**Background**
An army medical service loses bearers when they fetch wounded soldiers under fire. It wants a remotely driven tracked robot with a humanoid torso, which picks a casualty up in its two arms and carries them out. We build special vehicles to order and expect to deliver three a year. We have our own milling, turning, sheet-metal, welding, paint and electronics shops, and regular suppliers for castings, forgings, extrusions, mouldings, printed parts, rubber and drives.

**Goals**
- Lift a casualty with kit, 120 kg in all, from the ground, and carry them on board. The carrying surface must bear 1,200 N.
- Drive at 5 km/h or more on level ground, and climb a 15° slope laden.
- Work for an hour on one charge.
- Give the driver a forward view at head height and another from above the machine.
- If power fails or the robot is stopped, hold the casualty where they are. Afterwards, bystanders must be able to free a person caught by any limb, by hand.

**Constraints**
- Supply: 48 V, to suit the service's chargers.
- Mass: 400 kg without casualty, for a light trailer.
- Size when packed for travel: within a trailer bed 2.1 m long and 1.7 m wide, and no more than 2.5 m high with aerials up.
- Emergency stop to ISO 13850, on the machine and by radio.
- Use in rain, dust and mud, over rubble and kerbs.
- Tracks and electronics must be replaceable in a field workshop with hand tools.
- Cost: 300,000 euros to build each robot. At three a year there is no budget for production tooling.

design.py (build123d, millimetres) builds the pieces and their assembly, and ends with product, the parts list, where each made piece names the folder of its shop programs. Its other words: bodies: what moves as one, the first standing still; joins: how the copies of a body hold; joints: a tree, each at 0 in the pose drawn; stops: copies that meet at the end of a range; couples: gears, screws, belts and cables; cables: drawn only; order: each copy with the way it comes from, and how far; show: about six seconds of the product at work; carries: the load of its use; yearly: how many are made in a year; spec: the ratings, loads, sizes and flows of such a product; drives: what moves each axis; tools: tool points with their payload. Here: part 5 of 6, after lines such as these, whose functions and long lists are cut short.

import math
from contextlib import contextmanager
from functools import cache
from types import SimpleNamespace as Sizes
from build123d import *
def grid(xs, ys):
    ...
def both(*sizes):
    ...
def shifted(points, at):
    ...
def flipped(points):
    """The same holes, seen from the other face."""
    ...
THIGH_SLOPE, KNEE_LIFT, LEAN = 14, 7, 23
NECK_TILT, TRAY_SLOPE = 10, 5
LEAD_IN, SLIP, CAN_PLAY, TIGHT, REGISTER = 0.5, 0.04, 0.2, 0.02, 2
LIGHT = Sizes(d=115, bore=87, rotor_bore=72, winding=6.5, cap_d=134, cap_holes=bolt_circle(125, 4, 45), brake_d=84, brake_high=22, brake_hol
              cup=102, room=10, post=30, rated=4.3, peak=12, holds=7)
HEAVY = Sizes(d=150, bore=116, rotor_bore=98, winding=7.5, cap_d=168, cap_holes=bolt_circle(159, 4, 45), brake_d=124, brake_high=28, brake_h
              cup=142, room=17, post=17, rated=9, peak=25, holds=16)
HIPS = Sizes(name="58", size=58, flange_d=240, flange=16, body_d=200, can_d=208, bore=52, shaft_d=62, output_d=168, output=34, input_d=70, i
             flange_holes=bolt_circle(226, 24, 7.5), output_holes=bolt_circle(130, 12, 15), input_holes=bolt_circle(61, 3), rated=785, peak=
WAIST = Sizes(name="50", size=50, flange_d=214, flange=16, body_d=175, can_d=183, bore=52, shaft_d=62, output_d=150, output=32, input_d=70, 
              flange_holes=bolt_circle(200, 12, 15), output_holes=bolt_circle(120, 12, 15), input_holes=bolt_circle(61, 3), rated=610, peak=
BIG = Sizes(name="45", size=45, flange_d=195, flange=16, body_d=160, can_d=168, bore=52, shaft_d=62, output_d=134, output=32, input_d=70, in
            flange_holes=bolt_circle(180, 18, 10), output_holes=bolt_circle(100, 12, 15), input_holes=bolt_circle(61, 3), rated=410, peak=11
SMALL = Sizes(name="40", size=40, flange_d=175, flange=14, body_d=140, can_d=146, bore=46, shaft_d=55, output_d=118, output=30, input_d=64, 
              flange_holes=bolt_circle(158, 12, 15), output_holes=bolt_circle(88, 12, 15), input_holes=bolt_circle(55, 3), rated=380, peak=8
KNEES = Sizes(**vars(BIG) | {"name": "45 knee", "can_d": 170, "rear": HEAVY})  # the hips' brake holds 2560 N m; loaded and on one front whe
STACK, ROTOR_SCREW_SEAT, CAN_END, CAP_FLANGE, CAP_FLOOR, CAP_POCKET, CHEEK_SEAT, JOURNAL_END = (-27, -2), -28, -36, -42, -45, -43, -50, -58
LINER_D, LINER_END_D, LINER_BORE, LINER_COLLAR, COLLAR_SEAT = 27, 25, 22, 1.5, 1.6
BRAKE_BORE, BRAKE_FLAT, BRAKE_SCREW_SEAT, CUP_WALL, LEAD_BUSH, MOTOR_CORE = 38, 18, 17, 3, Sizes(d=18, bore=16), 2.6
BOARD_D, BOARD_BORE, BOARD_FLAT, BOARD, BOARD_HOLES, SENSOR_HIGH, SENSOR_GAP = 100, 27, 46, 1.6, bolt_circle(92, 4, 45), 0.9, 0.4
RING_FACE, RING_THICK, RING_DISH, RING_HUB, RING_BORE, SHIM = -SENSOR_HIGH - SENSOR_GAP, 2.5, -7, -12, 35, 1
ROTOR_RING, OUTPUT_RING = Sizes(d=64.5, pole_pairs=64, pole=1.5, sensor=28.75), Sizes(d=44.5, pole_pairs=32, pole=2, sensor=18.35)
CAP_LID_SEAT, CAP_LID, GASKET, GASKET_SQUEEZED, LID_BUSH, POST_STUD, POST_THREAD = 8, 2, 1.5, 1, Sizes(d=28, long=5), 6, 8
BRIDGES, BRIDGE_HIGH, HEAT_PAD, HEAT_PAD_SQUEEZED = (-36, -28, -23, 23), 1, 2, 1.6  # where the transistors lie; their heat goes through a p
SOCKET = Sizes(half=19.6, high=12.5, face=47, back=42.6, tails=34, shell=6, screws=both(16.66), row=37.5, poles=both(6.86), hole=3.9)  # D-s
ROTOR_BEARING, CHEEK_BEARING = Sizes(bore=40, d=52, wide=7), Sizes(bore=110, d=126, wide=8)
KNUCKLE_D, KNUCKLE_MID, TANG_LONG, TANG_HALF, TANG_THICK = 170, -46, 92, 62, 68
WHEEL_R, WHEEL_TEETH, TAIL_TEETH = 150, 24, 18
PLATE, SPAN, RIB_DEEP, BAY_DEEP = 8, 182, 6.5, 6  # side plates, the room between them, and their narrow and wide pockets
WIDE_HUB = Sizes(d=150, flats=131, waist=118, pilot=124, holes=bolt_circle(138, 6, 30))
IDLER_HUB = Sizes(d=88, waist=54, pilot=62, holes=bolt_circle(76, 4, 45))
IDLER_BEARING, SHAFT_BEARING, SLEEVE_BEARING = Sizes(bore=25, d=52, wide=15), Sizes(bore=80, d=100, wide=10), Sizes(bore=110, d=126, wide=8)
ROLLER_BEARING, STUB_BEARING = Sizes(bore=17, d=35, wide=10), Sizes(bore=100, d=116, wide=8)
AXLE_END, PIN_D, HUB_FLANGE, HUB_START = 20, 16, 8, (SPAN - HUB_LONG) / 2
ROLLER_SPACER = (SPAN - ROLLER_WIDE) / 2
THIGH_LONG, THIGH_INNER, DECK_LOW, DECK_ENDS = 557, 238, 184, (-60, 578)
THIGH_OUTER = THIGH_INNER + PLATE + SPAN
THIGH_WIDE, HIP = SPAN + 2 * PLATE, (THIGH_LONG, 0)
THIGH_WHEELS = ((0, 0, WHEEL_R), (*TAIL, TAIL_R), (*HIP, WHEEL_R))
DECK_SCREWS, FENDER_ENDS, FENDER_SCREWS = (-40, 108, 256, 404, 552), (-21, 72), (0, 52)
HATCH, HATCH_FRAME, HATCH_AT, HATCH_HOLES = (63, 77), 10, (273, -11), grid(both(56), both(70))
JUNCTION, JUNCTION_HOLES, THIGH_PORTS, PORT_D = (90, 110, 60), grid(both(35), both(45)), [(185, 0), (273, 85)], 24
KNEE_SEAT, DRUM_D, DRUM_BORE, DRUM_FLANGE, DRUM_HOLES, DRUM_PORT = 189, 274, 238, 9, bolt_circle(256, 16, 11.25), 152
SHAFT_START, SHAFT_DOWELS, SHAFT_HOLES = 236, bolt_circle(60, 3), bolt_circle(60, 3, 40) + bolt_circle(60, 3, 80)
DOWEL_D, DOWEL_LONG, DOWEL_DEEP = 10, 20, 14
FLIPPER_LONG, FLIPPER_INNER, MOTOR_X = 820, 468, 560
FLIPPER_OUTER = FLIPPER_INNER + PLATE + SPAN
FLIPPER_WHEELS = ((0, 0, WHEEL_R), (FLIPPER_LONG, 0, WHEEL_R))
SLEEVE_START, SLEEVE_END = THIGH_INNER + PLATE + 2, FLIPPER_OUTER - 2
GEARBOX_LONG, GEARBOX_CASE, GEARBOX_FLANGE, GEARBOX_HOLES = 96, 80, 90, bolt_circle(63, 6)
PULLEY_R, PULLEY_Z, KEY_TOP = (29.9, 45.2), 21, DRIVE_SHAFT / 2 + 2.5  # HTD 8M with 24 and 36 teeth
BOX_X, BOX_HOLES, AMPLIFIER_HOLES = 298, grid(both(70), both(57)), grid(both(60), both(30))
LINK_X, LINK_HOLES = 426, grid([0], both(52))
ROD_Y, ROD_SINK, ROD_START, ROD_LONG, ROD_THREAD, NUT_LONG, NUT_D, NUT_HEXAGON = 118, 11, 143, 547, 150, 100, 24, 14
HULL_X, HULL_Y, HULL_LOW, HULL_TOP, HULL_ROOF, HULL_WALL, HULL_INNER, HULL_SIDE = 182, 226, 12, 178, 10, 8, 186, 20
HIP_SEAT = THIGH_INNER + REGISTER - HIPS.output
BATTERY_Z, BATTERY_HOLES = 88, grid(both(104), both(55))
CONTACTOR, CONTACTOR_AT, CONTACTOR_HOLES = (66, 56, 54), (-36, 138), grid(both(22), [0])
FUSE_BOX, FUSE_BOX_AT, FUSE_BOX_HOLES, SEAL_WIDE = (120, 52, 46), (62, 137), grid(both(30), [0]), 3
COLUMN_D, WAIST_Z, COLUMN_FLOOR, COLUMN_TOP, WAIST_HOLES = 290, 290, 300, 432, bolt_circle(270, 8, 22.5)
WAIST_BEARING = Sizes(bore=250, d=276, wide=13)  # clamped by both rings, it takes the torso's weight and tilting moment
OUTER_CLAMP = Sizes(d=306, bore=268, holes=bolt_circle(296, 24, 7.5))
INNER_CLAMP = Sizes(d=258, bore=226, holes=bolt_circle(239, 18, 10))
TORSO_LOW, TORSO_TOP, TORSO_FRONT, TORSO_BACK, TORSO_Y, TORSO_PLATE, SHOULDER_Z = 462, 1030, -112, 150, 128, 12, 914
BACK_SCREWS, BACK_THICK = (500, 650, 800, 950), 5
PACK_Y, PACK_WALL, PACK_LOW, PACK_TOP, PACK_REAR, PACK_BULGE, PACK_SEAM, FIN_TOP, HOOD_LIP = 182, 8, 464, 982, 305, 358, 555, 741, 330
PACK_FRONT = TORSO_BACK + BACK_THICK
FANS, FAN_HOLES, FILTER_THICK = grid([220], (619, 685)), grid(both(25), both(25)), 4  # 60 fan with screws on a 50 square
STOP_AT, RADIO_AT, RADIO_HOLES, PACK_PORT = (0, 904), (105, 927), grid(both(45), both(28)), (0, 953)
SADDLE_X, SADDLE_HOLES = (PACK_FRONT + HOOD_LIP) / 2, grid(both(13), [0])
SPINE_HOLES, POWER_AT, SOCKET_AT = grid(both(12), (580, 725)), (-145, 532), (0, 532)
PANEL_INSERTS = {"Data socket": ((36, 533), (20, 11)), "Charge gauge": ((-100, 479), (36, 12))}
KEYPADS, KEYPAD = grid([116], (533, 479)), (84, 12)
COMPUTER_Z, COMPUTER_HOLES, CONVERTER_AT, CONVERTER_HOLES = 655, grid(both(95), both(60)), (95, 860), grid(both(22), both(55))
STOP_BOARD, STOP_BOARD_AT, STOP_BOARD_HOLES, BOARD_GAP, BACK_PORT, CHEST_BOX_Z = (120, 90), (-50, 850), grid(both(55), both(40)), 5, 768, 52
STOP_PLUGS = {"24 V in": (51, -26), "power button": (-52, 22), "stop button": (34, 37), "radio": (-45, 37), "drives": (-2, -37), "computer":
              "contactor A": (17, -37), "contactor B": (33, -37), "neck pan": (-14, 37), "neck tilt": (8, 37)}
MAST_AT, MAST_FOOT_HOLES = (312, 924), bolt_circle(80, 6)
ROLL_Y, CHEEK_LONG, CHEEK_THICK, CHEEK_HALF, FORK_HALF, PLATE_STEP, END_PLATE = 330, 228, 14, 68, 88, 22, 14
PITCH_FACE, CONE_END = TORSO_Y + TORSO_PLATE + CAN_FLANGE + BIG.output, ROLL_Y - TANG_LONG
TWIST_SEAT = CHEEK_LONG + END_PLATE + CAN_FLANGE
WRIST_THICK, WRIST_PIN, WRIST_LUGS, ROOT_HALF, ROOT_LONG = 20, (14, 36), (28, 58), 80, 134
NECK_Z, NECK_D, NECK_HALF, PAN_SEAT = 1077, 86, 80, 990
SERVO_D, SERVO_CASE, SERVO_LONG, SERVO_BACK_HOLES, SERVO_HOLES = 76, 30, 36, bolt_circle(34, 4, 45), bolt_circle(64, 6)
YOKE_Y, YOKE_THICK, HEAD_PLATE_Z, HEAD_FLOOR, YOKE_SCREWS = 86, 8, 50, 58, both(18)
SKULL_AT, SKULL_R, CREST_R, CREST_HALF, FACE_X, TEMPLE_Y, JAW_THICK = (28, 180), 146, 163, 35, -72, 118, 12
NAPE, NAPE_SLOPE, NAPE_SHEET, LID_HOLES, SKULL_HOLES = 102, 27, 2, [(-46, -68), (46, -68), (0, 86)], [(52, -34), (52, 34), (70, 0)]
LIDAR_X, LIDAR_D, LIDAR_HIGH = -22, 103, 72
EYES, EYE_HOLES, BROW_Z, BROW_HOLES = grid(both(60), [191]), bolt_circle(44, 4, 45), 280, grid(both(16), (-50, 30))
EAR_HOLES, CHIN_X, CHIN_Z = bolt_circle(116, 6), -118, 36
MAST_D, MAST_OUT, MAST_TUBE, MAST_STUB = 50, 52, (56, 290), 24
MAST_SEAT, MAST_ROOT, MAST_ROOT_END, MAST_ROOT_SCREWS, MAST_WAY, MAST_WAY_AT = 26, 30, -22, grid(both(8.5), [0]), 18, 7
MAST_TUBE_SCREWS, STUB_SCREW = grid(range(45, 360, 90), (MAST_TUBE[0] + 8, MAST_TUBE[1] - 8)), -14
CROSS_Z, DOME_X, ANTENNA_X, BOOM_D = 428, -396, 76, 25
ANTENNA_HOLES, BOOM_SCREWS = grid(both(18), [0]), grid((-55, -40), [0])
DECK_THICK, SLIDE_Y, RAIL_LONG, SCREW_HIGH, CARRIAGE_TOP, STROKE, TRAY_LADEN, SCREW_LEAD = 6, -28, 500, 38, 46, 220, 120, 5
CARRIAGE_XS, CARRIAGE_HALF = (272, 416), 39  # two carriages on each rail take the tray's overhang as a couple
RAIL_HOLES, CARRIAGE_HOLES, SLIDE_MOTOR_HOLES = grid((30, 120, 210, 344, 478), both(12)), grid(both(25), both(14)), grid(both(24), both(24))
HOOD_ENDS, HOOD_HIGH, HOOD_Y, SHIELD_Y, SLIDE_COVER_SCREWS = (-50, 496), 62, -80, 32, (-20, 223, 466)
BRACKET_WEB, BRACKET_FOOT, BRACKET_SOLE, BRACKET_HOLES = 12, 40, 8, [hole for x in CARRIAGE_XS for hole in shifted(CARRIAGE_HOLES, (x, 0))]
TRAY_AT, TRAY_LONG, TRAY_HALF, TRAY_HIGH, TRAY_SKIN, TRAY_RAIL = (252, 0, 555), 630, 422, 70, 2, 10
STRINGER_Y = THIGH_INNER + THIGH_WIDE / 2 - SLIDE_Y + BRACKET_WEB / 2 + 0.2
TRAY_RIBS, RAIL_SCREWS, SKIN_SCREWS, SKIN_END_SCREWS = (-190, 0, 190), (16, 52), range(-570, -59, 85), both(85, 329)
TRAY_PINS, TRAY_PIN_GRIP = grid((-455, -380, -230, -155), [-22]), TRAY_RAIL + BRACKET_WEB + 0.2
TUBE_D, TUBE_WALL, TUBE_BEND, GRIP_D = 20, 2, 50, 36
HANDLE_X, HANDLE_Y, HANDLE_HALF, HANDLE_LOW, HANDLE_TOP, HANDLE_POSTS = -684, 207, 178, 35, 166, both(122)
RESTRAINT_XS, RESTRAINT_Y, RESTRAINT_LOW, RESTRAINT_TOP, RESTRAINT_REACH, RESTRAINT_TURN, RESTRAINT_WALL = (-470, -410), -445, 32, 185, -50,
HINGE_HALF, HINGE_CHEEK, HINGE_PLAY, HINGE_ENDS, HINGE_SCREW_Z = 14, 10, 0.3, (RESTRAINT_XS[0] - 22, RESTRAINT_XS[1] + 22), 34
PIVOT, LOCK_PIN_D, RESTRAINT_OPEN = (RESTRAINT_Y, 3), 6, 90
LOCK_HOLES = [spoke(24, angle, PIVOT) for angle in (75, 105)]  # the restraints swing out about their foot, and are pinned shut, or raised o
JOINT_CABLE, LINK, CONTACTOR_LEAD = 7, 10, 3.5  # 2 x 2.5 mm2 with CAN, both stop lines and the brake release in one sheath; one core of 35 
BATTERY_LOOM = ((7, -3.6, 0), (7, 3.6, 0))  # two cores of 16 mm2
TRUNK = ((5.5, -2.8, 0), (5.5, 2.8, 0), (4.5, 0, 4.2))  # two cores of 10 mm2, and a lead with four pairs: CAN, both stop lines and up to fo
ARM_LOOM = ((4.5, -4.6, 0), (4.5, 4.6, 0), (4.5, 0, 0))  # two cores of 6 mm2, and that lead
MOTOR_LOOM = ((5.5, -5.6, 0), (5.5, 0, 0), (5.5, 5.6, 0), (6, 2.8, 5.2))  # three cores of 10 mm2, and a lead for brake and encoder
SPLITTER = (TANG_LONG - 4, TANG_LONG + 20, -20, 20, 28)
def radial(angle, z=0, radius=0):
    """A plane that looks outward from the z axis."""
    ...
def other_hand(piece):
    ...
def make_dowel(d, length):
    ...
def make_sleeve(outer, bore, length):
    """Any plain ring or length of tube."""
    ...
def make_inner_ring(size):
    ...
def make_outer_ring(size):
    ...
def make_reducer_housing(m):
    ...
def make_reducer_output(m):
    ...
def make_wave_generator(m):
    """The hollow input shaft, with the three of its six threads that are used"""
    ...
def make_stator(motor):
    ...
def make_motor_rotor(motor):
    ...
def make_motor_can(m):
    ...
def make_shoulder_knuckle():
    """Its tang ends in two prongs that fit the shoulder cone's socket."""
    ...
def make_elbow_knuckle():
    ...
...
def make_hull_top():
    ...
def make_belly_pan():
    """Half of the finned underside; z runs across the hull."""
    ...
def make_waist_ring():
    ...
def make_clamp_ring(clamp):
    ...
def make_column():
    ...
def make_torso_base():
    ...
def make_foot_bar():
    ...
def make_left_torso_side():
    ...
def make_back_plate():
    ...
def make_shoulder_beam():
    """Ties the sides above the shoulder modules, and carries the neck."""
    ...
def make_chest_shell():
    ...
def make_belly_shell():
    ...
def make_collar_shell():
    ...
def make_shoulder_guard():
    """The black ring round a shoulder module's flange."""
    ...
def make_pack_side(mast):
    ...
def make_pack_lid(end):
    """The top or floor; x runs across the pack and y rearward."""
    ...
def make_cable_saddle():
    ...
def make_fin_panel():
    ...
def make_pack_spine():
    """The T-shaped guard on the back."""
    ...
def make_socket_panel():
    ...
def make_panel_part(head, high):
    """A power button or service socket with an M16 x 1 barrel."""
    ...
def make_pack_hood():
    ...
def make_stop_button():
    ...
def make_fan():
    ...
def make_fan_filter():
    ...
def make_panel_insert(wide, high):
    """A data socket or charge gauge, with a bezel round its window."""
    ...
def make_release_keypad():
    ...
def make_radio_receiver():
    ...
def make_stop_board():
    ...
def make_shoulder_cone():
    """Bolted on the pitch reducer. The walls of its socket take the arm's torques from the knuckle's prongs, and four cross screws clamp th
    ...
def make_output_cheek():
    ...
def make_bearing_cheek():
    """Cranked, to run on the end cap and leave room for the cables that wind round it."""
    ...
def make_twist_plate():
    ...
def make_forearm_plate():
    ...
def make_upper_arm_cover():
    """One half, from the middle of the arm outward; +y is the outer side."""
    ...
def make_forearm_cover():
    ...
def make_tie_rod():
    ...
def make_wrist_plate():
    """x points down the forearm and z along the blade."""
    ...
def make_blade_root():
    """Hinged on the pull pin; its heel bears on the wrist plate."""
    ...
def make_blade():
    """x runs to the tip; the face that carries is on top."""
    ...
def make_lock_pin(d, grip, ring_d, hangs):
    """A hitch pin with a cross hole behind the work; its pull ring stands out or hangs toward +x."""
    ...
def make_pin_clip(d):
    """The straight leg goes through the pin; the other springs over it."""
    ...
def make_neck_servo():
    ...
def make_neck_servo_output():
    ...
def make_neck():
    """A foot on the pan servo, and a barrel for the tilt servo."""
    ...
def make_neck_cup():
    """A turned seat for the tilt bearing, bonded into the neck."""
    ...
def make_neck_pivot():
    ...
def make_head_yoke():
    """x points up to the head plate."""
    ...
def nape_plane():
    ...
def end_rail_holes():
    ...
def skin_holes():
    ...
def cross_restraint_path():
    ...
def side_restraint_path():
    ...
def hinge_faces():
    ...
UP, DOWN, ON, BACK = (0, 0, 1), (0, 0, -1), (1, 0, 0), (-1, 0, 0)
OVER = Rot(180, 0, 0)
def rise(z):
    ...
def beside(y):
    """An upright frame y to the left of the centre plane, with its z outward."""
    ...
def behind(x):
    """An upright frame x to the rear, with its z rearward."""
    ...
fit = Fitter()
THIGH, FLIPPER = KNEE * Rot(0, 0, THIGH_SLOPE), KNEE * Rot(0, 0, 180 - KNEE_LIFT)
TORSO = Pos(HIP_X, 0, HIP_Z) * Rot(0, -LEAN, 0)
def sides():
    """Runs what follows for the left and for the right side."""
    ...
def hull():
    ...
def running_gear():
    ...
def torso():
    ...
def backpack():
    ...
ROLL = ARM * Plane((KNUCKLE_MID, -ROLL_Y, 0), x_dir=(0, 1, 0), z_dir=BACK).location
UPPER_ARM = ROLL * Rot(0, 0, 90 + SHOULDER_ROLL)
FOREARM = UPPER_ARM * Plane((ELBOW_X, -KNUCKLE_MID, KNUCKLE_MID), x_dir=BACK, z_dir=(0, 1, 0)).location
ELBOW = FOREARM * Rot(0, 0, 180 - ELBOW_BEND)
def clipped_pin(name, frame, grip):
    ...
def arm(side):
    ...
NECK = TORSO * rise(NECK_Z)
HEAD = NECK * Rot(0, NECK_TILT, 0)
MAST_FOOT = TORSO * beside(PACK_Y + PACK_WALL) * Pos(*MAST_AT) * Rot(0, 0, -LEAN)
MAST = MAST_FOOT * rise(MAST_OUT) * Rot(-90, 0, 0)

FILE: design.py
def head():
    fit.body, yoke = "neck", HEAD * beside(YOKE_Y) * Rot(0, 0, 90)
    neck = fit.put("Neck", NECK)
    fit.screws(4, 12, TORSO * rise(PAN_SEAT + SERVO_LONG + 7), SERVO_HOLES)
    wall = NECK * beside(YOKE_Y - SERVO_LONG)
    servo = fit.step([fit.copy("Neck servo", wall), fit.copy("Neck servo output", yoke * rise(-SERVO_LONG), "head")], wall, UP, 80)
    fit.screws(4, 16, wall * rise(-6) * OVER, SERVO_BACK_HOLES, "Button")
    fit.drive("neck tilt", servo, 8, 24, 60)
    fit.side, fit.body = "right", "head"
    cup = fit.put("Neck cup", NECK * beside(NECK_HALF), body="neck")
    inner, outer = fit.bearing("Rotor", NECK * beside(NECK_HALF - ROTOR_BEARING.wide), "head", "neck")
    pivot = fit.put("Neck pivot", yoke * OVER, DOWN, 40)
    fit.joins += [[cup, neck, "glue"], [outer, cup, "press"], [inner, pivot, "press"]]
    fit.side = "left"
    with fit.group("head", HEAD):
        fit.put("Head plate", HEAD)
        for side in sides():
            fit.put("Head yoke", yoke, BACK, 40)
        fit.screws(4, 16, HEAD * rise(HEAD_FLOOR), grid(YOKE_SCREWS, both(YOKE_Y + YOKE_THICK / 2)), "Button")
        fit.put("Lidar", HEAD * Pos(LIDAR_X, 0, HEAD_FLOOR))
        fit.screws(6, 16, HEAD * Pos(LIDAR_X, 0, HEAD_PLATE_Z) * OVER, kind="Button")
        with fit.group("skull", HEAD):
            fit.put("Skull", HEAD)
            face = HEAD * Rot(0, 0, 180) * behind(-FACE_X)
            for piece, at, points in (*[("Eye camera", eye, EYE_HOLES) for eye in EYES], ("Brow camera", (0, BROW_Z), BROW_HOLES)):
                fit.put(piece, face * Pos(*at))
                fit.screws(3.5, 13, face * Pos(*at, 5), points, "Tapping")
            fit.put("Skull lid", HEAD * nape_plane().location)
            fit.screws(3.5, 9.5, HEAD * nape_plane().location * rise(NAPE_SHEET), LID_HOLES, "Tapping")
        fit.screws(3.5, 19, HEAD * rise(HEAD_PLATE_Z) * OVER, SKULL_HOLES, "Tapping")
    for side in sides():
        fit.screws(4, 12, yoke * rise(YOKE_THICK - 1), SERVO_HOLES, "Button")
    jaw = fit.put("Jaw", HEAD, BACK, 250)
    fit.join(fit.put("Chin lamp", HEAD * Pos(CHIN_X, 0, CHIN_Z) * Rot(0, -90, 0)), jaw, "glue")
    for side in sides():
        temple = HEAD * beside(TEMPLE_Y + JAW_THICK) * Pos(*SKULL_AT)
        with fit.group(f"{side} ear", temple, UP, 60):
            ear = fit.put("Ear", temple * Rot(0, 0, 90))
            fit.join(fit.put("Speaker", temple * rise(27), DOWN), ear, "glue")
        fit.screws(3.5, 25, temple * rise(5), EAR_HOLES, "Tapping")
    fit.hinge("neck pan", "torso", "neck", NECK, [-90, 90])
    fit.hinge("neck tilt", "neck", "head", NECK * beside(0), [-35 - NECK_TILT, 35 - NECK_TILT], DOWN)


def mast():
    fit.body, cross = "torso", MAST * rise(CROSS_Z)
    fit.put("Mast foot", MAST_FOOT)
    fit.screws(4, 16, MAST_FOOT * Rot(0, 0, LEAN) * rise(10), MAST_FOOT_HOLES, "Button")
    chain = [fit.put("Mast socket", MAST)]
    fit.screws(6, 16, MAST * rise(MAST_ROOT_END - 5) * OVER, MAST_ROOT_SCREWS, "Button", sunk=6)
    chain += [fit.put("Mast tube", MAST * rise(MAST_TUBE[0])), fit.put("Mast cone", MAST), fit.put("Mast block", cross)]
    chain += [fit.put("Boom", cross * Pos(-32, 0) * Rot(0, -90, 0)), fit.put("Dome housing", cross * Pos(DOME_X, 0, -2), BACK), fit.put("Dome camera", cross * Pos(DOME_X, 0, -22), DOWN, 40)]
    fit.joins += [[a, b, "glue"] for a, b in zip(chain, chain[1:])]  # bonded sockets, as on any carbon or aluminium mast
    for angle, z in MAST_TUBE_SCREWS:
        fit.screws(4, 8, MAST * radial(angle, z, MAST_D / 2).location, kind="Button")
    fit.put("Satellite antenna", cross * Pos(ANTENNA_X, 0, -12))
    fit.screws(4, 16, cross * Pos(ANTENNA_X, 0, -20) * OVER, ANTENNA_HOLES, "Button")
    fit.put("Whip", cross * rise(20))
    for face in (beside(0), beside(0) * OVER):
        fit.screws(4, 6, cross * face * rise(BOOM_D / 2 + 6), BOOM_SCREWS, "Button")
    for angle in (90, 270):
        fit.screws(5, 10, cross * radial(angle, STUB_SCREW, 18).location, kind="Button")


NECK_SERVO = "pancake servo actuator 76 mm, 24 V 40 W, strain wave 100 to 1, 8 N m, with brake, encoder and CAN driver"


DECK, FENDER = (frame * Pos(0, DECK_LOW + DECK_THICK, THIGH_INNER + THIGH_WIDE / 2) * Rot(-90, 0, 0) for frame in (THIGH, THIGH * Pos(*HIP) * Rot(0, 0, -THIGH_SLOPE)))
SLIDE = DECK * Pos(0, SLIDE_Y)
TRAY = Pos(*TRAY_AT) * Rot(0, -TRAY_SLOPE, 0)


def tray_slide(side):
    fit.body, screw, line = "base", f"{side} slide screw", SLIDE * rise(SCREW_HIGH) * Rot(0, 90, 0)
    fit.put(f"{side.title()} deck skirt", THIGH * rise(THIGH_OUTER), (0, 1, 0))
    fit.put(f"{side.title()} deck", DECK * rise(-DECK_THICK))
    fit.put("Fender", FENDER * rise(-DECK_THICK))
    edge = (THIGH_WIDE - PLATE) / 2
    fit.screws(4, 55, DECK, grid(DECK_SCREWS[1:], [-edge]))
    fit.screws(4, 16, DECK, [(DECK_SCREWS[0], -edge), *grid(DECK_SCREWS, [edge])], "Button")
    fit.screws(4, 16, FENDER, grid(FENDER_SCREWS, both(edge)), "Button")
    carriages = [fit.copy("Slide carriage", SLIDE * Pos(x, 0), "tray") for x in CARRIAGE_XS]
    _, spindle, *_ = fit.step([fit.copy("Slide rail", SLIDE), fit.copy("Slide screw", line, screw), *carriages], SLIDE, UP, 100)
    fit.screws(5, 14, SLIDE * rise(7), RAIL_HOLES, "Button")
    motor = fit.unit([("Slide motor", "base"), ("Slide motor shaft", screw)], line * rise(RAIL_LONG + 14))
    fit.screws(4, 18, line * rise(RAIL_LONG + 22), SLIDE_MOTOR_HOLES)
    fit.join(motor[1], spindle, "press")  # the module's clamp coupling grips the shaft
    fit.body = "tray"
    fit.put(f"{side.title()} tray bracket", SLIDE * Rot(90, 0, 0), (0, 1, 0))
    fit.screws(5, 18, SLIDE * rise(CARRIAGE_TOP + BRACKET_SOLE), BRACKET_HOLES)
    fit.body = "base"
    for piece, y, seat_z, length in (("Slide hood", HOOD_Y, 5, 10), ("Slide shield", SHIELD_Y, 2, 8)):
        fit.put(piece, DECK * Pos(sum(HOOD_ENDS) / 2, y) * Rot(0, 0, -90), UP, 100)
        fit.screws(4, length, DECK * rise(seat_z), grid(SLIDE_COVER_SCREWS, [y]), "Button")
    fit.hinge(screw, "base", screw, line * rise(RAIL_LONG))
    fit.couples.append({"follows": screw, "drive": "tray", "ratio": 360 / SCREW_LEAD, "between": [spindle, carriages[1]], "unit": True})
    fit.drive("tray", motor, 1400, 4200, 100)


def tray():
    def beam(y):
        return TRAY * beside(y) * Pos(-TRAY_LONG / 2, 0) * Rot(0, 0, 90)

    fit.body, rear = "tray", TRAY * behind(-TRAY_RAIL)
    front = TRAY * Rot(0, 0, 180) * behind(TRAY_LONG - TRAY_RAIL)
    with fit.group("tray", TRAY, BACK, 750):
        fit.put("Tray end", front)
        posts = [(y + post, HANDLE_LOW) for y in both(HANDLE_Y) for post in HANDLE_POSTS]
        fit.several("Handle post", front * rise(TRAY_RAIL), posts)
        fit.screws(6, 22, front * OVER, flipped(posts))
        for y in TRAY_RIBS:
            fit.put("Tray rib", beam(y - TRAY_RAIL / 2), ON)
        for y in (STRINGER_Y, -STRINGER_Y - TRAY_RAIL):
            fit.put("Tray stringer", beam(y), ON)
        for side in sides():
            fit.put("Tray side", beam(TRAY_HALF - TRAY_RAIL))
        fit.put("Tray end", rear)
        for end in (front, rear):
            fit.screws(5, 20, end * rise(TRAY_RAIL), end_rail_holes(), "Button")
        fit.put("Tray skin", TRAY * rise(TRAY_HIGH))
        fit.screws(4, 12, TRAY * rise(TRAY_HIGH + TRAY_SKIN), skin_holes(), "Button")
        for side in sides():
            handle(side, TRAY * Pos(HANDLE_X, -HANDLE_Y))
        restraints()
    for side in sides():
        for pin in TRAY_PINS:
            clipped_pin("Tray pin", TRAY * beside(STRINGER_Y + TRAY_RAIL) * Pos(*pin) * Rot(0, 0, -90), TRAY_PIN_GRIP)
    fit.joints.append({"name": "tray", "type": "slide", "on": "base", "moves": "tray", "at": fit.point(SLIDE, (CARRIAGE_XS[1], 0, SCREW_HIGH)), "axis": fit.way(SLIDE, BACK), "range": [0, STROKE]})


def grip(length, frame, tube):
    name = fit.copy(f"Foam grip {length}", frame)
    fit.steps.append({"put": [name], "along": tube})
    fit.join(name, tube, "glue")


def handle(side, frame):
    with fit.group(f"{side} handle", frame, BACK):
        tube = fit.put("Handle", frame)
        grip(220, frame * Pos(0, 110, HANDLE_LOW) * Rot(90, 0, 0), tube)
        for y in both(HANDLE_HALF):
            grip(45, frame * Pos(0, y, HANDLE_LOW + TUBE_BEND + 1), tube)
        with fit.group(f"{side} handle bar", frame):
            bar = fit.put("Handle bar", frame * Pos(0, HANDLE_HALF - 12, HANDLE_TOP) * Rot(90, 0, 0))
            for sign in (-1, 1):
                corner = fit.put("Handle corner", frame * Pos(0, sign * HANDLE_HALF, HANDLE_TOP) * Rot(0, 0, -sign * 90), BACK)
                fit.joins += [[corner, bar, "glue"], [corner, tube, "glue"]]
    fit.screws(6, 30, frame * Rot(0, 0, 180) * behind(TUBE_D / 2), grid(HANDLE_POSTS, [HANDLE_LOW]), "Button")


def restraints():
    cross, side = (TRAY * Pos(x, 0) for x in RESTRAINT_XS)
    front, rear = (TRAY * Pos(x, *PIVOT) * Rot(0, turn, 0) for x, turn in zip(hinge_faces(), (-90, 90)))
    bracket = fit.put("Restraint bracket", TRAY, (0, -1, 0))
    fit.screws(6, 16, TRAY * beside(TRAY_HALF + 5), grid(RESTRAINT_XS, [HINGE_SCREW_Z]), "Button")
    block = fit.put("Restraint block", TRAY, (0, -1, 0), body="restraints")
    for cheek in (front, rear):
        fit.join(fit.put("Dowel", cheek * rise(-DOWEL_LONG), travel=30), bracket, "press")
    fit.body = "restraints"
    with fit.group("cross restraint", TRAY):
        tube = fit.put("Cross restraint", cross)
        grip(220, cross * Pos(0, RESTRAINT_REACH - TUBE_BEND - 1, RESTRAINT_TOP) * Rot(90, 0, 0), tube)
        grip(45, cross * Pos(*cross_restraint_path()[-1]) * rise(-1), tube)
    fit.join(tube, block, "glue")
    with fit.group("side restraint", TRAY):
        tube = fit.put("Side restraint", side)
        grip(170, side * Pos(*side_restraint_path()[-1]) * Rot(0, -90, 0), tube)
    fit.join(tube, block, "glue")
    fit.body, lock = "tray", TRAY * Pos(hinge_faces()[0], *LOCK_HOLES[0]) * Rot(0, -90, 0)
    pin = fit.put("Restraint pin", lock, UP, 150, "restraint pin")
    fit.joints += [{"name": "restraint pin", "type": "slide", "on": "tray", "moves": "restraint pin", "at": fit.point(lock), "axis": fit.way(lock, UP), "range": [0, 140], "loose": True},
                   {"name": "restraints", "type": "hinge", "on": "tray", "moves": "restraints", "at": fit.point(rear), "axis": fit.way(rear, UP), "range": [0, RESTRAINT_OPEN],
                    "after": {"left shoulder roll": 55, "restraint pin": 140}, "holds_by": [pin, block]}]
    fit.stops += [{"joint": "restraints", "at": angle, "between": [block, bracket]} for angle in (0, RESTRAINT_OPEN)]


SLIDE_UNIT = "ball screw linear module 60 x 500, lead 5, two carriages of 21 kN, stroke 220"
SLIDE_MOTOR = "brushless servo motor 60 mm, 48 V 400 W, 1.27 N m, with brake, encoder, CAN driver and safe torque off"


# ---------------------------------------------------------------- cables

LEFT, RIGHT = (0, -1, 0), (0, 1, 0)


def lid_top(m):
    """The outside of a module's lid, from the reducer's seat."""
    return m.input + board_level(m.rear) - CAP_LID_SEAT - CAP_LID


def plug(name):
    """Where a lead leaves the stop board."""
    return PACK_FRONT + BOARD_GAP + BOARD + 7, *shifted([STOP_PLUGS[name]], STOP_BOARD_AT)[0]

def hull_cables():
    """The left fuse box feeds the drives, and the right one joins the batteries."""
    box, studs, cells, mouth = HULL_INNER - FUSE_BOX[2], HULL_INNER - CONTACTOR[2], HULL_X - 88, WAIST_Z - WAIST.output + lid_top(WAIST)

    def inside(d, *points, then=()):
        fit.cable(d, ("hull", TORSO, *points), *then)

    fit.loom(BATTERY_LOOM, ("hull", TORSO, UP, ((-cells, 104, 146), ON), ((-64, box, 146), RIGHT)))
    fit.loom(BATTERY_LOOM, ("hull", TORSO, UP, ((cells, 84, 98), BACK), ((0, 84, 98), BACK), ((-40, 112, 110), (-1, 3, 2)), ((-42, box, 121), RIGHT)))
    inside(LINK, ((-20, box, 144), LEFT), ((17, 99, 144), ON), ((50, studs, 144), RIGHT))  # plus: through one contactor,
    inside(LINK, ((22, studs, 124), LEFT), ((-30, 82, 124), (-2, -1, 0)), ((-83, 0, 120), LEFT), ((-56, -studs, 120), LEFT))  # through the other,
    inside(LINK, ((-48, -studs, 148), RIGHT), ((-15, -99, 148), ON), ((22, -box, 148), LEFT))  # and on to the drives' box
    inside(LINK, ((-82, box, 128), LEFT), ((-84, 0, 134), LEFT), ((-36, -78, 134), (2, -1, 0)), ((14, -box, 134), LEFT))  # minus
    for side, way in zip(sides(), ([((14, -box, 116), RIGHT), ((8, -72, 93), RIGHT)], [((54, box, 118), LEFT), ((52, 60, 96), (-1, -8, -1)), ((30, -14, 93), (-1, -1, 0))]), strict=True):
        inside(JOINT_CABLE, *way, then=[fit.sockets[f"{side} hip"]])
    inside(JOINT_CABLE, ((26, -box, 128), RIGHT), then=[fit.sockets["waist"]])
    fit.loom(TRUNK, ("hull", TORSO, ON, ((41, -box, 122), RIGHT), ((30, -64, 84), (-1, 3, -1)), ((10, -28, 79), (-1, 2, 0)), ((0, -5.5, mouth), UP)),  # up the column to the chest's junction box
             ("torso", TORSO, ON, ((0, -5.5, COLUMN_TOP), UP), ((TORSO_BACK - JUNCTION[2], 0, CHEST_BOX_Z), (3, 0, 1))))
    inside(JOINT_CABLE, ((-62, box, 120), LEFT), ((-44, 66, 84), (1, -2, -1)), ((-14, 28, 79), (1, -1, 0)), ((0, 6, mouth), UP),  # the unswitched feed, up the column to the converter
           then=[("torso", TORSO, ((0, 6, COLUMN_TOP), UP), ((122, 10, BACK_PORT - 28), UP), ((TORSO_BACK, 10, BACK_PORT), ON), ((180, 40, BACK_PORT), RIGHT), ((180, 80, CONVERTER_AT[1] - 65), UP))])
    for sign, name, x in ((-1, "contactor A", -22), (1, "contactor B", 44)):  # each contactor's coil and mirror contact, up the column to the stop board
        inside(CONTACTOR_LEAD, ((x, sign * studs, 118), (0, -sign, 0)), ((0.7 * x, sign * 76, 92), (0, -sign, 0)), ((sign * 7, 2.5 + sign * 14, mouth - 16), (0, -sign, 0)), ((sign * 6.5, 2.5, mouth), UP),
               then=[("torso", TORSO, ((sign * 6.5, 2.5, COLUMN_TOP), UP), ((132, sign * 3, BACK_PORT - 30), UP), ((TORSO_BACK, sign * 3, BACK_PORT - 12), ON), ((192, plug(name)[1] / 2, 790), UP), (plug(name), BACK))])


def base_cables(side):
    flipper, box, mouth, knee_lid = f"{side} flipper", HULL_INNER - FUSE_BOX[2], HIP_SEAT + lid_top(HIPS), KNEE_SEAT + lid_top(KNEES)
    inner, duct, beam = THIGH_INNER + PLATE, THIGH_OUTER + PLATE + 5.5, FLIPPER_OUTER + PLATE + 12
    (port, _), (box_x, slide_port) = THIGH_PORTS
    box_end, box_top = box_x - JUNCTION[0] / 2, HATCH_AT[1] + JUNCTION[1] / 2
    from_box = (((68, -box, 122), RIGHT), ((72, -56, 92), (0, 1, -1))) if side == "left" else (((84, box, 122), LEFT), ((84, 30, 100), (0, -3, -2)))
    fit.loom(TRUNK, ("hull", TORSO, ON, *from_box, ((64, -16, 40), (-2, 0, -5)), ((27, 27 - mouth, 0), BACK), ((0, -mouth, 0), LEFT)),  # through hip and axle to the junction box
             ("base", THIGH, LEFT, ((THIGH_LONG - 1, 0, THIGH_INNER), UP), ((THIGH_LONG + 1, 0, duct - 18), UP), ((THIGH_LONG - 17, 0, duct), BACK), ((box_x + 38, 0, duct), BACK),
              ((box_x, 0, duct - 38), DOWN), ((box_x, 0, inner + JUNCTION[2]), DOWN)))

    def into_drum(y):
        return (((box_end, y, inner + 40), BACK), ((port, y, inner - 3), DOWN), ((port, y, DRUM_PORT + 45), DOWN), ((port - 52, y, DRUM_PORT), BACK), ((120, y, DRUM_PORT), BACK),
                ((95, y, DRUM_PORT - 25), DOWN))

    fit.cable(JOINT_CABLE, ("base", THIGH, *into_drum(-5.8)), fit.sockets[f"{side} knee"])
    fit.loom(TRUNK, ("base", THIGH, RIGHT, *into_drum(3.8), ((95, 4, knee_lid), DOWN), ((68, 3, knee_lid - 27), BACK), ((27, 1, knee_lid - 27), BACK), ((0, 0, knee_lid), UP),
                     ((0, 0, SHAFT_START), UP)),  # through the knee
             (flipper, FLIPPER, LEFT, ((0, 0, beam - 24), UP), ((24, 0, beam), ON), ((BOX_X - 66, 0, beam), ON)))
    fit.loom(MOTOR_LOOM, (flipper, FLIPPER, RIGHT, ((BOX_X + 66, 0, beam), ON), ((LINK_X - 21, 0, beam), ON), ((LINK_X - 1, 0, beam - 20), DOWN), ((MOTOR_X - 55, 0, beam - 100), ON)))
    fit.cable(JOINT_CABLE, ("base", THIGH, ((box_x, box_top, inner + 38), RIGHT), ((box_x, slide_port, inner - 4), DOWN), ((box_x, slide_port + 32, inner - 36), RIGHT), ((box_x + 10, 200, inner + 4), (1, 0, 1)),
                            ((400, 195, inner + 24), ON), ((560, 200, inner + 24), ON), ((730, 226, inner + 56), (3, 0, 1)), ((762, 228, inner + 92), UP),
                            ((RAIL_LONG + 236, 228, inner + 119), BACK)))  # over the deck to the slide motor's plug


def arm_cables(side):
    shoulder, upper, fore, hand = (f"{side} {name}" for name in ("shoulder", "upper arm", "forearm", "hand"))
    box_top, twist_lid, inlet = CHEST_BOX_Z + JUNCTION[0] / 2, TWIST_SEAT + lid_top(SMALL), SMALL.input + board_level(LIGHT) + SOCKET.high / 2

    def from_splitter(y):
        return ((TANG_LONG + 3, y, KNUCKLE_MID + 2), DOWN), ((78, y, KNUCKLE_MID - 38), DOWN), ((78, y, KNUCKLE_MID - 50), DOWN)

    def round_cap(z):
        """Wound round the roll module's end cap, with play for its whole range."""
        return ((-72, 0, z), RIGHT), ((0, 74, z), ON), ((84, 78, z), ON)

    fit.cable(JOINT_CABLE, ("torso", TORSO, ((120, -40, box_top), UP)), fit.sockets[f"{side} shoulder pitch"])
    fit.loom(ARM_LOOM, ("torso", TORSO, ON, ((102, -20, box_top), UP), ((0, -4.5, SHOULDER_Z - 90), UP), ((0, -4.5, SHOULDER_Z - 10), UP), ((0, -19, SHOULDER_Z + 4.5), LEFT)),  # through the pitch module
             (shoulder, ROLL, UP, ((ROLL_Y - PITCH_FACE + 10, 0, KNUCKLE_MID), BACK), ((SPLITTER[1], 0, KNUCKLE_MID + 12), BACK)))
    fit.cable(JOINT_CABLE, (shoulder, ROLL, *from_splitter(9), ((68, 40, inlet), (-1, 2, 0)), ((22, 75, inlet), BACK)), fit.sockets[f"{side} shoulder roll"])
    fit.cable(JOINT_CABLE, (shoulder, ROLL, *from_splitter(-9), ((70, -35, inlet), (-1, -2, 0))), (upper, UPPER_ARM, *round_cap(inlet), ((twist_lid + 8, 98, KNUCKLE_MID - 42), UP)),
              fit.sockets[f"{side} arm twist"])
    fit.cable(JOINT_CABLE, (shoulder, ROLL, *from_splitter(0), ((70, -35, inlet - 9), (-1, -2, 0))),  # through the twist module; a loop in the forearm pays out for the elbow
              (upper, UPPER_ARM, *round_cap(inlet - 9), ((122, 80, KNUCKLE_MID - 52), UP), ((98, 52, KNUCKLE_MID - 6), (-1, -3, 2)), ((twist_lid - 22, 22, KNUCKLE_MID), LEFT), ((twist_lid, 0, KNUCKLE_MID), ON)),
              (fore, FOREARM, ((214, 0, KNUCKLE_MID), BACK), ((150, -44, KNUCKLE_MID - 20), BACK), ((116, 0, KNUCKLE_MID - 44), RIGHT), ((110, 64, inlet + 12), (-1, 2, -2)), ((70, 78, inlet), BACK),
               ((0, 72, inlet), BACK)), (hand, ELBOW, ((22, 75, inlet), BACK)), fit.sockets[f"{side} elbow"])


def torso_cables():
    box_top, computer_top, converter_low, skin = CHEST_BOX_Z + JUNCTION[0] / 2, COMPUTER_Z + 75, CONVERTER_AT[1] - 65, PACK_BULGE

    def inside(d, *points):
        fit.cable(d, ("torso", TORSO, *points))

    inside(6, ((122, -10, box_top), UP), ((122, -10, BACK_PORT - 28), UP), ((TORSO_BACK, -10, BACK_PORT), ON), ((206, -34, 792), UP), (plug("drives"), BACK))  # bus and stop lines
    inside(6, ((185, 105, converter_low), DOWN), ((200, 90, computer_top), DOWN))  # converter to computer
    inside(6, ((185, CONVERTER_AT[0] - 31, 825), LEFT), ((196, 24, 825), LEFT), (plug("24 V in"), BACK))  # converter to stop board
    inside(5, ((200, -90, computer_top), UP), ((200, -90, 790), UP), (plug("computer"), BACK))  # computer to stop board
    inside(5, (plug("stop button"), ON), ((skin - 47, *STOP_AT), ON))  # stop button
    inside(5, (plug("radio"), ON), ((250, 0, 935), (1, 2, 0)), ((330, *RADIO_AT), ON), ((skin, *RADIO_AT), ON))  # radio stop receiver
    inside(4, (plug("power button"), ON), ((235, -135, 760), DOWN), ((235, POWER_AT[0], 580), DOWN), ((PACK_REAR - PACK_WALL - 14, *POWER_AT), ON))  # power button
    inside(5, ((215, 0, COMPUTER_Z - 75), DOWN), ((PACK_REAR - PACK_WALL - 14, *SOCKET_AT), ON))  # service socket
    for d, y, (end_y, end_z) in ((5, 116, SOCKET_AT), (3, 123, POWER_AT)):  # the charging pair, and the converter's remote switch
        inside(d, ((188, y, converter_low), DOWN), ((245 + 4 * (d - 5), y - 20, 720), DOWN), ((255, end_y + 4, end_z + 30), DOWN), ((PACK_REAR - PACK_WALL - 14, end_y + 4, end_z), ON))
    for (y, z), _ in PANEL_INSERTS.values():
        inside(3, ((205, 0.8 * y, COMPUTER_Z - 75), DOWN), ((PACK_REAR - PACK_WALL + 4, y, z), ON))
    for k, (y, z) in enumerate(KEYPADS):  # each keypad's 48 V from the converter's input, and its six release lines to the chest's junction box
        keys, window = PACK_REAR - PACK_WALL + 4, CHEST_BOX_Z + 10 - 30 * k
        inside(3, ((175, CONVERTER_AT[0] + 31, 815 + 8 * k), RIGHT), ((185, 142 + 6 * k, 780), DOWN), ((270, 142 + 6 * k, z + 30), DOWN), ((keys, 142 + 6 * k, z), ON))
        inside(4, ((keys, y - 20, z), BACK), ((TORSO_BACK, 85, window), BACK), ((TORSO_BACK - 30, JUNCTION[1] / 2, window), LEFT))
    inside(5, (plug("neck pan"), ON), ((215, -4, 830), DOWN), ((PACK_FRONT, 0, BACK_PORT + 12), BACK), ((76, 0, SHOULDER_Z), UP), ((22, 0, SHOULDER_Z + 56), BACK), ((0, 0, PAN_SEAT), UP))  # pan servo
    for side in sides():
        for x, z in FANS:
            inside(3, ((x - 22, -110, z), LEFT), ((x, 15 + FILTER_THICK - PACK_Y, z), LEFT))

    # In the open, from the backpack to the neck and to the right ear; beyond the saddle each hangs in a loop for the head's turn
    def out_of_pack(y):
        port, lid = PACK_PORT[1], PACK_TOP + 4
        return ((310, y, port), ON), ((skin, y, port), ON), ((skin + 26, y, port + 26), UP), ((skin, y, port + 52), BACK), ((SADDLE_X + 6, y, lid), BACK), ((SADDLE_X - 6, y, lid), BACK)

    ear, (x, z) = TEMPLE_Y + JAW_THICK + 14, SKULL_AT
    fit.cable(6, ("torso", TORSO, (plug("neck tilt"), ON), *out_of_pack(-4), ((200, -45, 1000), LEFT), ((150, -100, 1020), BACK), ((104, -50, 1055), RIGHT)),
              ("neck", NECK, ((60, 0, 0), BACK), ((22, 0, 0), BACK), ((0, -22, 0), LEFT), ((0, SERVO_LONG - YOKE_Y, 0), LEFT)))
    fit.cable(8, ("torso", TORSO, ((215, 46, computer_top), UP), ((215, 46, 890), UP), *out_of_pack(3), ((200, 45, 990), RIGHT), ((190, 150, 992), (-1, 3, 0)), ((90, 215, 1020), BACK)),
              ("head", HEAD, ((x, ear + 4, z - 100), (0, -1, 6)), ((x, ear, z - 38), UP), ((x, ear - 30, z - 8), LEFT), ((FACE_X + 25, 0, BROW_Z), BACK)))
    for side in sides():  # inside the head, from the brow unit's hub
        fit.cable(3, ("head", HEAD, ((FACE_X + 25, -5, BROW_Z - 40), ON), ((FACE_X + 60, -35, 215), (0, -1, -1)), ((FACE_X + 32, *EYES[0]), BACK)))
        fit.cable(3, ("head", HEAD, ((FACE_X + 25, -6, BROW_Z + 15), ON), ((x + 8, -90, z + 25), (0, -2, -1)), ((x + 8, 3 - ear, z + 8), LEFT)))
    fit.cable(5, ("head", HEAD, ((FACE_X + 25, 0, BROW_Z - 20), ON), ((66, 0, 140), DOWN), ((LIDAR_X + LIDAR_D / 2, 0, HEAD_FLOOR + 16), BACK)))
    fit.cable(3, ("head", HEAD, ((FACE_X + 18, 0, BROW_Z - 55), DOWN), ((FACE_X + 18, 0, 145), DOWN), ((FACE_X + 4, 0, 133), BACK), ((FACE_X - 14, 0, 115), DOWN), ((FACE_X - 14, 0, CHIN_Z + 16), DOWN),
                  ((CHIN_X + 16, 0, CHIN_Z), BACK)))

    # Up the mast: dome camera, whip and satellite antenna
    def up_mast(x, y):
        return (("torso", TORSO, ((222 + x, -70 + y, computer_top), UP), ((MAST_AT[0] - 20 + x, -100 + y, MAST_AT[1] - 50), (1, -1, 2))),
                ("torso", MAST, ((x, MAST_OUT + 14, MAST_WAY_AT - y), LEFT), ((x, 16, MAST_WAY_AT - y), LEFT), ((x, -y, MAST_WAY_AT + 16), UP), ((x, -y, CROSS_Z - 11), UP)))

    fit.cable(4, *up_mast(-3, -2), ("torso", MAST, ((-16, 0, CROSS_Z + 2), BACK), ((DOME_X + 14, 0, CROSS_Z), BACK), ((DOME_X, 0, CROSS_Z - 14), DOWN)))
    fit.cable(4, *up_mast(0, 3), ("torso", MAST, ((0, 0, CROSS_Z + 8), UP)))
    fit.cable(4, *up_mast(3, -2), ("torso", MAST, ((16, 0, CROSS_Z + 2), ON), ((ANTENNA_X - 45, 0, CROSS_Z + 2), ON)))


hull()
running_gear()
for each_side in sides():
    tray_slide(each_side)
torso()
tray()
backpack()
for each_side in sides():
    arm(each_side)
head()
mast()
hull_cables()
for each_side in sides():
    base_cables(each_side)
    arm_cables(each_side)
torso_cables()

if __name__ == "__main__":
    assembly = Compound(children=[
        *fit.copies("Reducer 58 housing", make_reducer_housing(HIPS)),  # Reducer 58 housing
        *fit.copies("Reducer 58 output", make_reducer_output(HIPS)),  # Reducer 58 output
        *fit.copies("Wave generator 58", make_wave_generator(HIPS)),  # Wave generator 58
        *fit.copies("Reducer 50 housing", make_reducer_housing(WAIST)),  # Reducer 50 housing
        *fit.copies("Reducer 50 output", make_reducer_output(WAIST)),  # Reducer 50 output
        *fit.copies("Wave generator 50", make_wave_generator(WAIST)),  # Wave generator 50
        *fit.copies("Reducer 45 housing", make_reducer_housing(BIG)),  # Reducer 45 housing
        *fit.copies("Reducer 45 output", make_reducer_output(BIG)),  # Reducer 45 output
        *fit.copies("Wave generator 45", make_wave_generator(BIG)),  # Wave generator 45
        *fit.copies("Reducer 40 housing", make_reducer_housing(SMALL)),  # Reducer 40 housing
        *fit.copies("Reducer 40 output", make_reducer_output(SMALL)),  # Reducer 40 output
        *fit.copies("Wave generator 40", make_wave_generator(SMALL)),  # Wave generator 40
        *fit.copies("Stator 115", make_stator(LIGHT)),  # Stator 115
        *fit.copies("Stator 150", make_stator(HEAVY)),  # Stator 150
        *fit.copies("Motor rotor 115", make_motor_rotor(LIGHT)),  # Motor rotor 115
        *fit.copies("Motor rotor 150", make_motor_rotor(HEAVY)),  # Motor rotor 150
        *fit.copies("Motor can 58", make_motor_can(HIPS)),  # Motor can 58
        *fit.copies("Motor can 50", make_motor_can(WAIST)),  # Motor can 50
        *fit.copies("Motor can 45", make_motor_can(BIG)),  # Motor can 45
        *fit.copies("Motor can 45 knee", make_motor_can(KNEES)),  # Motor can 45 knee
        *fit.copies("Motor can 40", make_motor_can(SMALL)),  # Motor can 40
        *fit.copies("Shoulder knuckle", make_shoulder_knuckle()),  # Shoulder knuckle
        *fit.copies("Elbow knuckle", make_elbow_knuckle()),  # Elbow knuckle
        *fit.copies("Rotor shaft 58", make_rotor_shaft(HIPS)),  # Rotor shaft 58
        *fit.copies("Rotor shaft 45", make_rotor_shaft(BIG)),  # Rotor shaft 45
        *fit.copies("Rotor shaft 45 knee", make_rotor_shaft(KNEES)),  # Rotor shaft 45 knee
        *fit.copies("Rotor shaft 40", make_rotor_shaft(SMALL)),  # Rotor shaft 40
        *fit.copies("End cap 115", make_end_cap(LIGHT)),  # End cap 115
        *fit.copies("End cap 150", make_end_cap(HEAVY)),  # End cap 150
        *fit.copies("Rotor bearing inner", make_inner_ring(ROTOR_BEARING)),  # Rotor bearing inner
        *fit.copies("Rotor bearing outer", make_outer_ring(ROTOR_BEARING)),  # Rotor bearing outer
        *fit.copies("Wave spring", make_wave_spring()),  # Wave spring
        *fit.copies("Brake body 115", make_brake_body(LIGHT)),  # Brake body 115
        *fit.copies("Brake body 150", make_brake_body(HEAVY)),  # Brake body 150
        *fit.copies("Brake disc 115", make_brake_disc(LIGHT)),  # Brake disc 115
        *fit.copies("Brake disc 150", make_brake_disc(HEAVY)),  # Brake disc 150
        *fit.copies("Cable liner 58", make_cable_liner(HIPS)),  # Cable liner 58
        *fit.copies("Cable liner 50", make_cable_liner(WAIST)),  # Cable liner 50
        *fit.copies("Cable liner 45", make_cable_liner(BIG)),  # Cable liner 45
        *fit.copies("Cable liner 45 knee", make_cable_liner(KNEES)),  # Cable liner 45 knee
        *fit.copies("Cable liner 40", make_cable_liner(SMALL)),  # Cable liner 40
        *fit.copies("Rotor encoder ring", make_rotor_ring()),  # Rotor encoder ring
        *fit.copies("Output encoder ring", make_sleeve(OUTPUT_RING.d, LINER_END_D, RING_THICK)),  # Output encoder ring
        *fit.copies("Rotor ring shim", make_sleeve(45, RING_BORE, SHIM)),  # Rotor ring shim
        *fit.copies("Output ring shim", make_sleeve(35, LINER_END_D, SHIM)),  # Output ring shim
        *fit.copies("Lead bush", make_sleeve(LEAD_BUSH.d, LEAD_BUSH.bore, CAN_END - CAP_FLOOR)),  # Lead bush
        *fit.copies("Board spacer", make_sleeve(6, 3.2, BOARD_GAP)),  # Board spacer
        *fit.copies("Board post 30", make_board_post(LIGHT.post)),  # Board post 30
        *fit.copies("Board post 17", make_board_post(HEAVY.post)),  # Board post 17
        *fit.copies("Driver board", make_driver_board()),  # Driver board
        *fit.copies("Joint socket", make_joint_socket()),  # Joint socket
        *fit.copies("Socket bezel 115", make_socket_bezel(LIGHT)),  # Socket bezel 115
        *fit.copies("Socket bezel 150", make_socket_bezel(HEAVY)),  # Socket bezel 150
        *fit.copies("Cap lid 115", make_cap_lid(LIGHT)),  # Cap lid 115
        *fit.copies("Cap lid 150", make_cap_lid(HEAVY)),  # Cap lid 150
        *fit.copies("Lid gasket 115", make_lid_gasket(LIGHT)),  # Lid gasket 115
        *fit.copies("Lid gasket 150", make_lid_gasket(HEAVY)),  # Lid gasket 150
        *fit.copies("Lid bush", make_sleeve(LID_BUSH.d, LINER_END_D + TIGHT, LID_BUSH.long)),  # Lid bush
        *fit.copies("Heat pad", make_block(*BRIDGES, HEAT_PAD)),  # Heat pad
        *fit.copies("Rear track", make_track(THIGH_WHEELS)),  # Rear track
        *fit.copies("Front track", make_track(FLIPPER_WHEELS)),  # Front track
        *fit.copies("Drive sprocket", make_sprocket(WHEEL_TEETH, WIDE_HUB)),  # Drive sprocket
        *fit.copies("Hip sprocket", make_sprocket(WHEEL_TEETH, IDLER_HUB)),  # Hip sprocket
        *fit.copies("Tail sprocket", make_sprocket(TAIL_TEETH, IDLER_HUB)),  # Tail sprocket
        *fit.copies("Idler hub", make_idler_hub()),  # Idler hub
        *fit.copies("Knee hub", make_knee_hub()),  # Knee hub
        *fit.copies("Knee key", make_key()),  # Knee key
        *fit.copies("Drive hub", make_drive_hub()),  # Drive hub
        *fit.copies("Wheel stub", make_wheel_stub()),  # Wheel stub
        *fit.copies("Stub bearing inner", make_inner_ring(STUB_BEARING)),  # Stub bearing inner
        *fit.copies("Stub bearing outer", make_outer_ring(STUB_BEARING)),  # Stub bearing outer
        *fit.copies("Axle", make_axle()),  # Axle
        *fit.copies("Tail axle", make_tail_axle()),  # Tail axle
        *fit.copies("Axle collar", make_sleeve(32, IDLER_BEARING.bore + 0.2, HUB_START)),  # Axle collar
        *fit.copies("Idler bearing inner", make_inner_ring(IDLER_BEARING)),  # Idler bearing inner
        *fit.copies("Idler bearing outer", make_outer_ring(IDLER_BEARING)),  # Idler bearing outer
        *fit.copies("Tail eccentric", make_tail_eccentric()),  # Tail eccentric
        *fit.copies("Spacer pin", make_spacer_pin(SPAN)),  # Spacer pin
        *fit.copies("Roller", make_roller()),  # Roller
        *fit.copies("Roller axle", make_roller_axle()),  # Roller axle
        *fit.copies("Roller bearing inner", make_inner_ring(ROLLER_BEARING)),  # Roller bearing inner
        *fit.copies("Roller bearing outer", make_outer_ring(ROLLER_BEARING)),  # Roller bearing outer
        *fit.copies("Roller spacer", make_sleeve(20, ROLLER_BEARING.bore + 0.2, ROLLER_SPACER)),  # Roller spacer
        *fit.copies("Knee drum", make_knee_drum()),  # Knee drum
        *fit.copies("Cross tube", make_cross_tube()),  # Cross tube
        *fit.copies("Cross tube lid", make_cross_tube_lid()),  # Cross tube lid
        *fit.copies("Knee flange", make_knee_flange()),  # Knee flange
        *fit.copies("Knee shaft", make_knee_shaft()),  # Knee shaft
        *fit.copies("Dowel", make_dowel(DOWEL_D, DOWEL_LONG)),  # Dowel
        *fit.copies("Knee sleeve", make_knee_sleeve()),  # Knee sleeve
        *fit.copies("Bearing spacer", make_bearing_spacer()),  # Bearing spacer
        *fit.copies("Hub spacer", make_hub_spacer()),  # Hub spacer
        *fit.copies("Knee ring", make_knee_ring()),  # Knee ring
        *fit.copies("Shaft bearing inner", make_inner_ring(SHAFT_BEARING)),  # Shaft bearing inner
        *fit.copies("Shaft bearing outer", make_outer_ring(SHAFT_BEARING)),  # Shaft bearing outer
        *fit.copies("Sleeve bearing inner", make_inner_ring(SLEEVE_BEARING)),  # Sleeve bearing inner
        *fit.copies("Sleeve bearing outer", make_outer_ring(SLEEVE_BEARING)),  # Sleeve bearing outer
        *fit.copies("Shaft shim", make_sleeve(88, SHAFT_BEARING.bore + 0.2, FLIPPER_OUTER - SLEEVE_END)),  # Shaft shim
        *fit.copies("Left thigh outer plate", make_left_thigh_outer_plate()),  # Left thigh outer plate
        *fit.copies("Right thigh outer plate", other_hand(make_left_thigh_outer_plate())),  # Right thigh outer plate
        *fit.copies("Left deck skirt", make_left_deck_skirt()),  # Left deck skirt
        *fit.copies("Right deck skirt", other_hand(make_left_deck_skirt())),  # Right deck skirt
        *fit.copies("Left thigh inner plate", make_left_thigh_inner_plate()),  # Left thigh inner plate
        *fit.copies("Right thigh inner plate", other_hand(make_left_thigh_inner_plate())),  # Right thigh inner plate
        *fit.copies("Left hatch", make_hatch()),  # Left hatch
        *fit.copies("Right hatch", other_hand(make_hatch())),  # Right hatch
        *fit.copies("Cable duct", make_cable_duct()),  # Cable duct
        *fit.copies("Grommet", make_grommet(PORT_D, PORT_D - 3, PLATE)),  # Grommet
        *fit.copies("Drum grommet", make_grommet(PORT_D, PORT_D - 3, 3, 0.9)),  # Drum grommet
        *fit.copies("Junction box", make_unit_box(*JUNCTION, JUNCTION_HOLES, 4)),  # Junction box
        *fit.copies("Flipper inner plate", make_flipper_inner_plate()),  # Flipper inner plate
        *fit.copies("Rib cover", make_rib_cover()),  # Rib cover
        *fit.copies("Flipper outer plate", make_flipper_outer_plate()),  # Flipper outer plate
        *fit.copies("Carrier", make_carrier()),  # Carrier
        *fit.copies("Rod seat", make_rod_seat()),  # Rod seat
        *fit.copies("Rod guide", make_rod_lug(ROD_SINK)),  # Rod guide
        *fit.copies("Carrier lug", make_rod_lug(ROD_SINK + PLATE)),  # Carrier lug
        *fit.copies("Tension rod", make_tension_rod()),  # Tension rod
        *fit.copies("Tension nut", make_tension_nut()),  # Tension nut
        *fit.copies("Rod skid", make_rod_skid()),  # Rod skid
        *fit.copies("Nut skid", make_nut_skid()),  # Nut skid
        *fit.copies("Traction motor", make_drive_case(160)),  # Traction motor
        *fit.copies("Traction motor shaft", make_drive_shaft()),  # Traction motor shaft
        *fit.copies("Hub gearbox", make_drive_case(GEARBOX_CASE)),  # Hub gearbox
        *fit.copies("Hub gearbox input", make_drive_shaft()),  # Hub gearbox input
        *fit.copies("Hub gearbox flange", make_gearbox_flange()),  # Hub gearbox flange
        *fit.copies("Motor pulley", make_pulley(PULLEY_R[0], 4)),  # Motor pulley
        *fit.copies("Gearbox pulley", make_pulley(PULLEY_R[1], 0)),  # Gearbox pulley
        *fit.copies("Toothed belt", make_toothed_belt()),  # Toothed belt
        *fit.copies("Belt case", make_belt_case()),  # Belt case
        *fit.copies("Case gasket", make_case_gasket()),  # Case gasket
        *fit.copies("Beam nose", make_beam_nose()),  # Beam nose
        *fit.copies("Amplifier box", make_amplifier_box()),  # Amplifier box
        *fit.copies("Traction amplifier", make_traction_amplifier()),  # Traction amplifier
        *fit.copies("Beam link", make_beam_link()),  # Beam link
        *fit.copies("Hull side", make_hull_side()),  # Hull side
        *fit.copies("Hull panel", make_hull_panel()),  # Hull panel
        *fit.copies("Hull top", make_hull_top()),  # Hull top
        *fit.copies("Belly pan", make_belly_pan()),  # Belly pan
        *fit.copies("Belly seal", make_block(0, SEAL_WIDE, -HULL_Y, HULL_Y, GASKET)),  # Belly seal
        *fit.copies("Vent plug", make_vent_plug()),  # Vent plug
        *fit.copies("Battery", make_unit_box(270, 140, 88, BATTERY_HOLES, 5)),  # Battery

        *fit.copies("Contactor", make_unit_box(*CONTACTOR, CONTACTOR_HOLES, 5)),  # Contactor
        *fit.copies("Fuse box", make_unit_box(*FUSE_BOX, FUSE_BOX_HOLES, 5)),  # Fuse box
        *fit.copies("Waist ring", make_waist_ring()),  # Waist ring
        *fit.copies("Waist bearing inner", make_inner_ring(WAIST_BEARING)),  # Waist bearing inner
        *fit.copies("Waist bearing outer", make_outer_ring(WAIST_BEARING)),  # Waist bearing outer
        *fit.copies("Inner clamp ring", make_clamp_ring(INNER_CLAMP)),  # Inner clamp ring
        *fit.copies("Outer clamp ring", make_clamp_ring(OUTER_CLAMP)),  # Outer clamp ring
        *fit.copies("Column", make_column()),  # Column
        *fit.copies("Torso base", make_torso_base()),  # Torso base
        *fit.copies("Foot bar", make_foot_bar()),  # Foot bar
        *fit.copies("Left torso side", make_left_torso_side()),  # Left torso side
        *fit.copies("Right torso side", other_hand(make_left_torso_side())),  # Right torso side
        *fit.copies("Torso strut", make_spacer_pin(2 * TORSO_Y)),  # Torso strut
        *fit.copies("Back plate", make_back_plate()),  # Back plate
        *fit.copies("Shoulder beam", make_shoulder_beam()),  # Shoulder beam
        *fit.copies("Chest shell", make_chest_shell()),  # Chest shell
        *fit.copies("Belly shell", make_belly_shell()),  # Belly shell
        *fit.copies("Collar shell", make_collar_shell()),  # Collar shell
        *fit.copies("Shoulder guard", make_shoulder_guard()),  # Shoulder guard
        *fit.copies("Left pack side", make_pack_side(mast=True)),  # Left pack side
        *fit.copies("Right pack side", other_hand(make_pack_side(mast=False))),  # Right pack side
        *fit.copies("Pack top", make_pack_lid(HOOD_LIP)),  # Pack top
        *fit.copies("Pack floor", make_pack_lid(PACK_REAR - PACK_WALL)),  # Pack floor
        *fit.copies("Fin panel", make_fin_panel()),  # Fin panel
        *fit.copies("Socket panel", make_socket_panel()),  # Socket panel
        *fit.copies("Pack spine", make_pack_spine()),  # Pack spine
        *fit.copies("Pack hood", make_pack_hood()),  # Pack hood
        *fit.copies("Back grommet", make_grommet(50, 44, BACK_THICK)),  # Back grommet
        *fit.copies("Hood grommet", make_grommet(20, 16, 5)),  # Hood grommet
        *fit.copies("Cable saddle", make_cable_saddle()),  # Cable saddle
        *fit.copies("Power button", make_panel_part(15, 9)),  # Power button
        *fit.copies("Service socket", make_panel_part(18, 12)),  # Service socket
        *fit.copies("Data socket", make_panel_insert(*PANEL_INSERTS["Data socket"][1])),  # Data socket
        *fit.copies("Charge gauge", make_panel_insert(*PANEL_INSERTS["Charge gauge"][1])),  # Charge gauge
        *fit.copies("Release keypad", make_release_keypad()),  # Release keypad
        *fit.copies("Stop button", make_stop_button()),  # Stop button
        *fit.copies("Stop button nut", make_sleeve(29, 22, 6)),  # Stop button nut
        *fit.copies("Radio stop receiver", make_radio_receiver()),  # Radio stop receiver
        *fit.copies("Fan", make_fan()),  # Fan
        *fit.copies("Fan filter", make_fan_filter()),  # Fan filter
        *fit.copies("Computer", make_unit_box(220, 150, 75, COMPUTER_HOLES, 4)),  # Computer
        *fit.copies("Converter", make_unit_box(62, 130, 40, CONVERTER_HOLES, 4)),  # Converter
        *fit.copies("Stop board", make_stop_board()),  # Stop board
        *fit.copies("Shoulder cone", make_shoulder_cone()),  # Shoulder cone
        *fit.copies("Arm splitter", make_block(*SPLITTER)),  # Arm splitter
        *fit.copies("Output cheek", make_output_cheek()),  # Output cheek
        *fit.copies("Bearing cheek", make_bearing_cheek()),  # Bearing cheek
        *fit.copies("Cheek bearing inner", make_inner_ring(CHEEK_BEARING)),  # Cheek bearing inner
        *fit.copies("Cheek bearing outer", make_outer_ring(CHEEK_BEARING)),  # Cheek bearing outer
        *fit.copies("Twist plate", make_twist_plate()),  # Twist plate
        *fit.copies("Forearm plate", make_forearm_plate()),  # Forearm plate
        *fit.copies("Upper arm cover A", make_upper_arm_cover()),  # Upper arm cover A
        *fit.copies("Upper arm cover B", other_hand(make_upper_arm_cover())),  # Upper arm cover B
        *fit.copies("Forearm cover", make_forearm_cover()),  # Forearm cover
        *fit.copies("Tie rod", make_tie_rod()),  # Tie rod
        *fit.copies("Wrist plate", make_wrist_plate()),  # Wrist plate
        *fit.copies("Blade root", make_blade_root()),  # Blade root
        *fit.copies("Blade", make_blade()),  # Blade
        *fit.copies("Wrist pin", make_lock_pin(12, 2 * ROOT_HALF, 44, False)),  # Wrist pin
        *fit.copies("Wrist pin clip", make_pin_clip(12)),  # Wrist pin clip
        *fit.copies("Neck servo", make_neck_servo()),  # Neck servo
        *fit.copies("Neck servo output", make_neck_servo_output()),  # Neck servo output
        *fit.copies("Neck", make_neck()),  # Neck
        *fit.copies("Neck cup", make_neck_cup()),  # Neck cup
        *fit.copies("Neck pivot", make_neck_pivot()),  # Neck pivot
        *fit.copies("Head yoke", make_head_yoke()),  # Head yoke
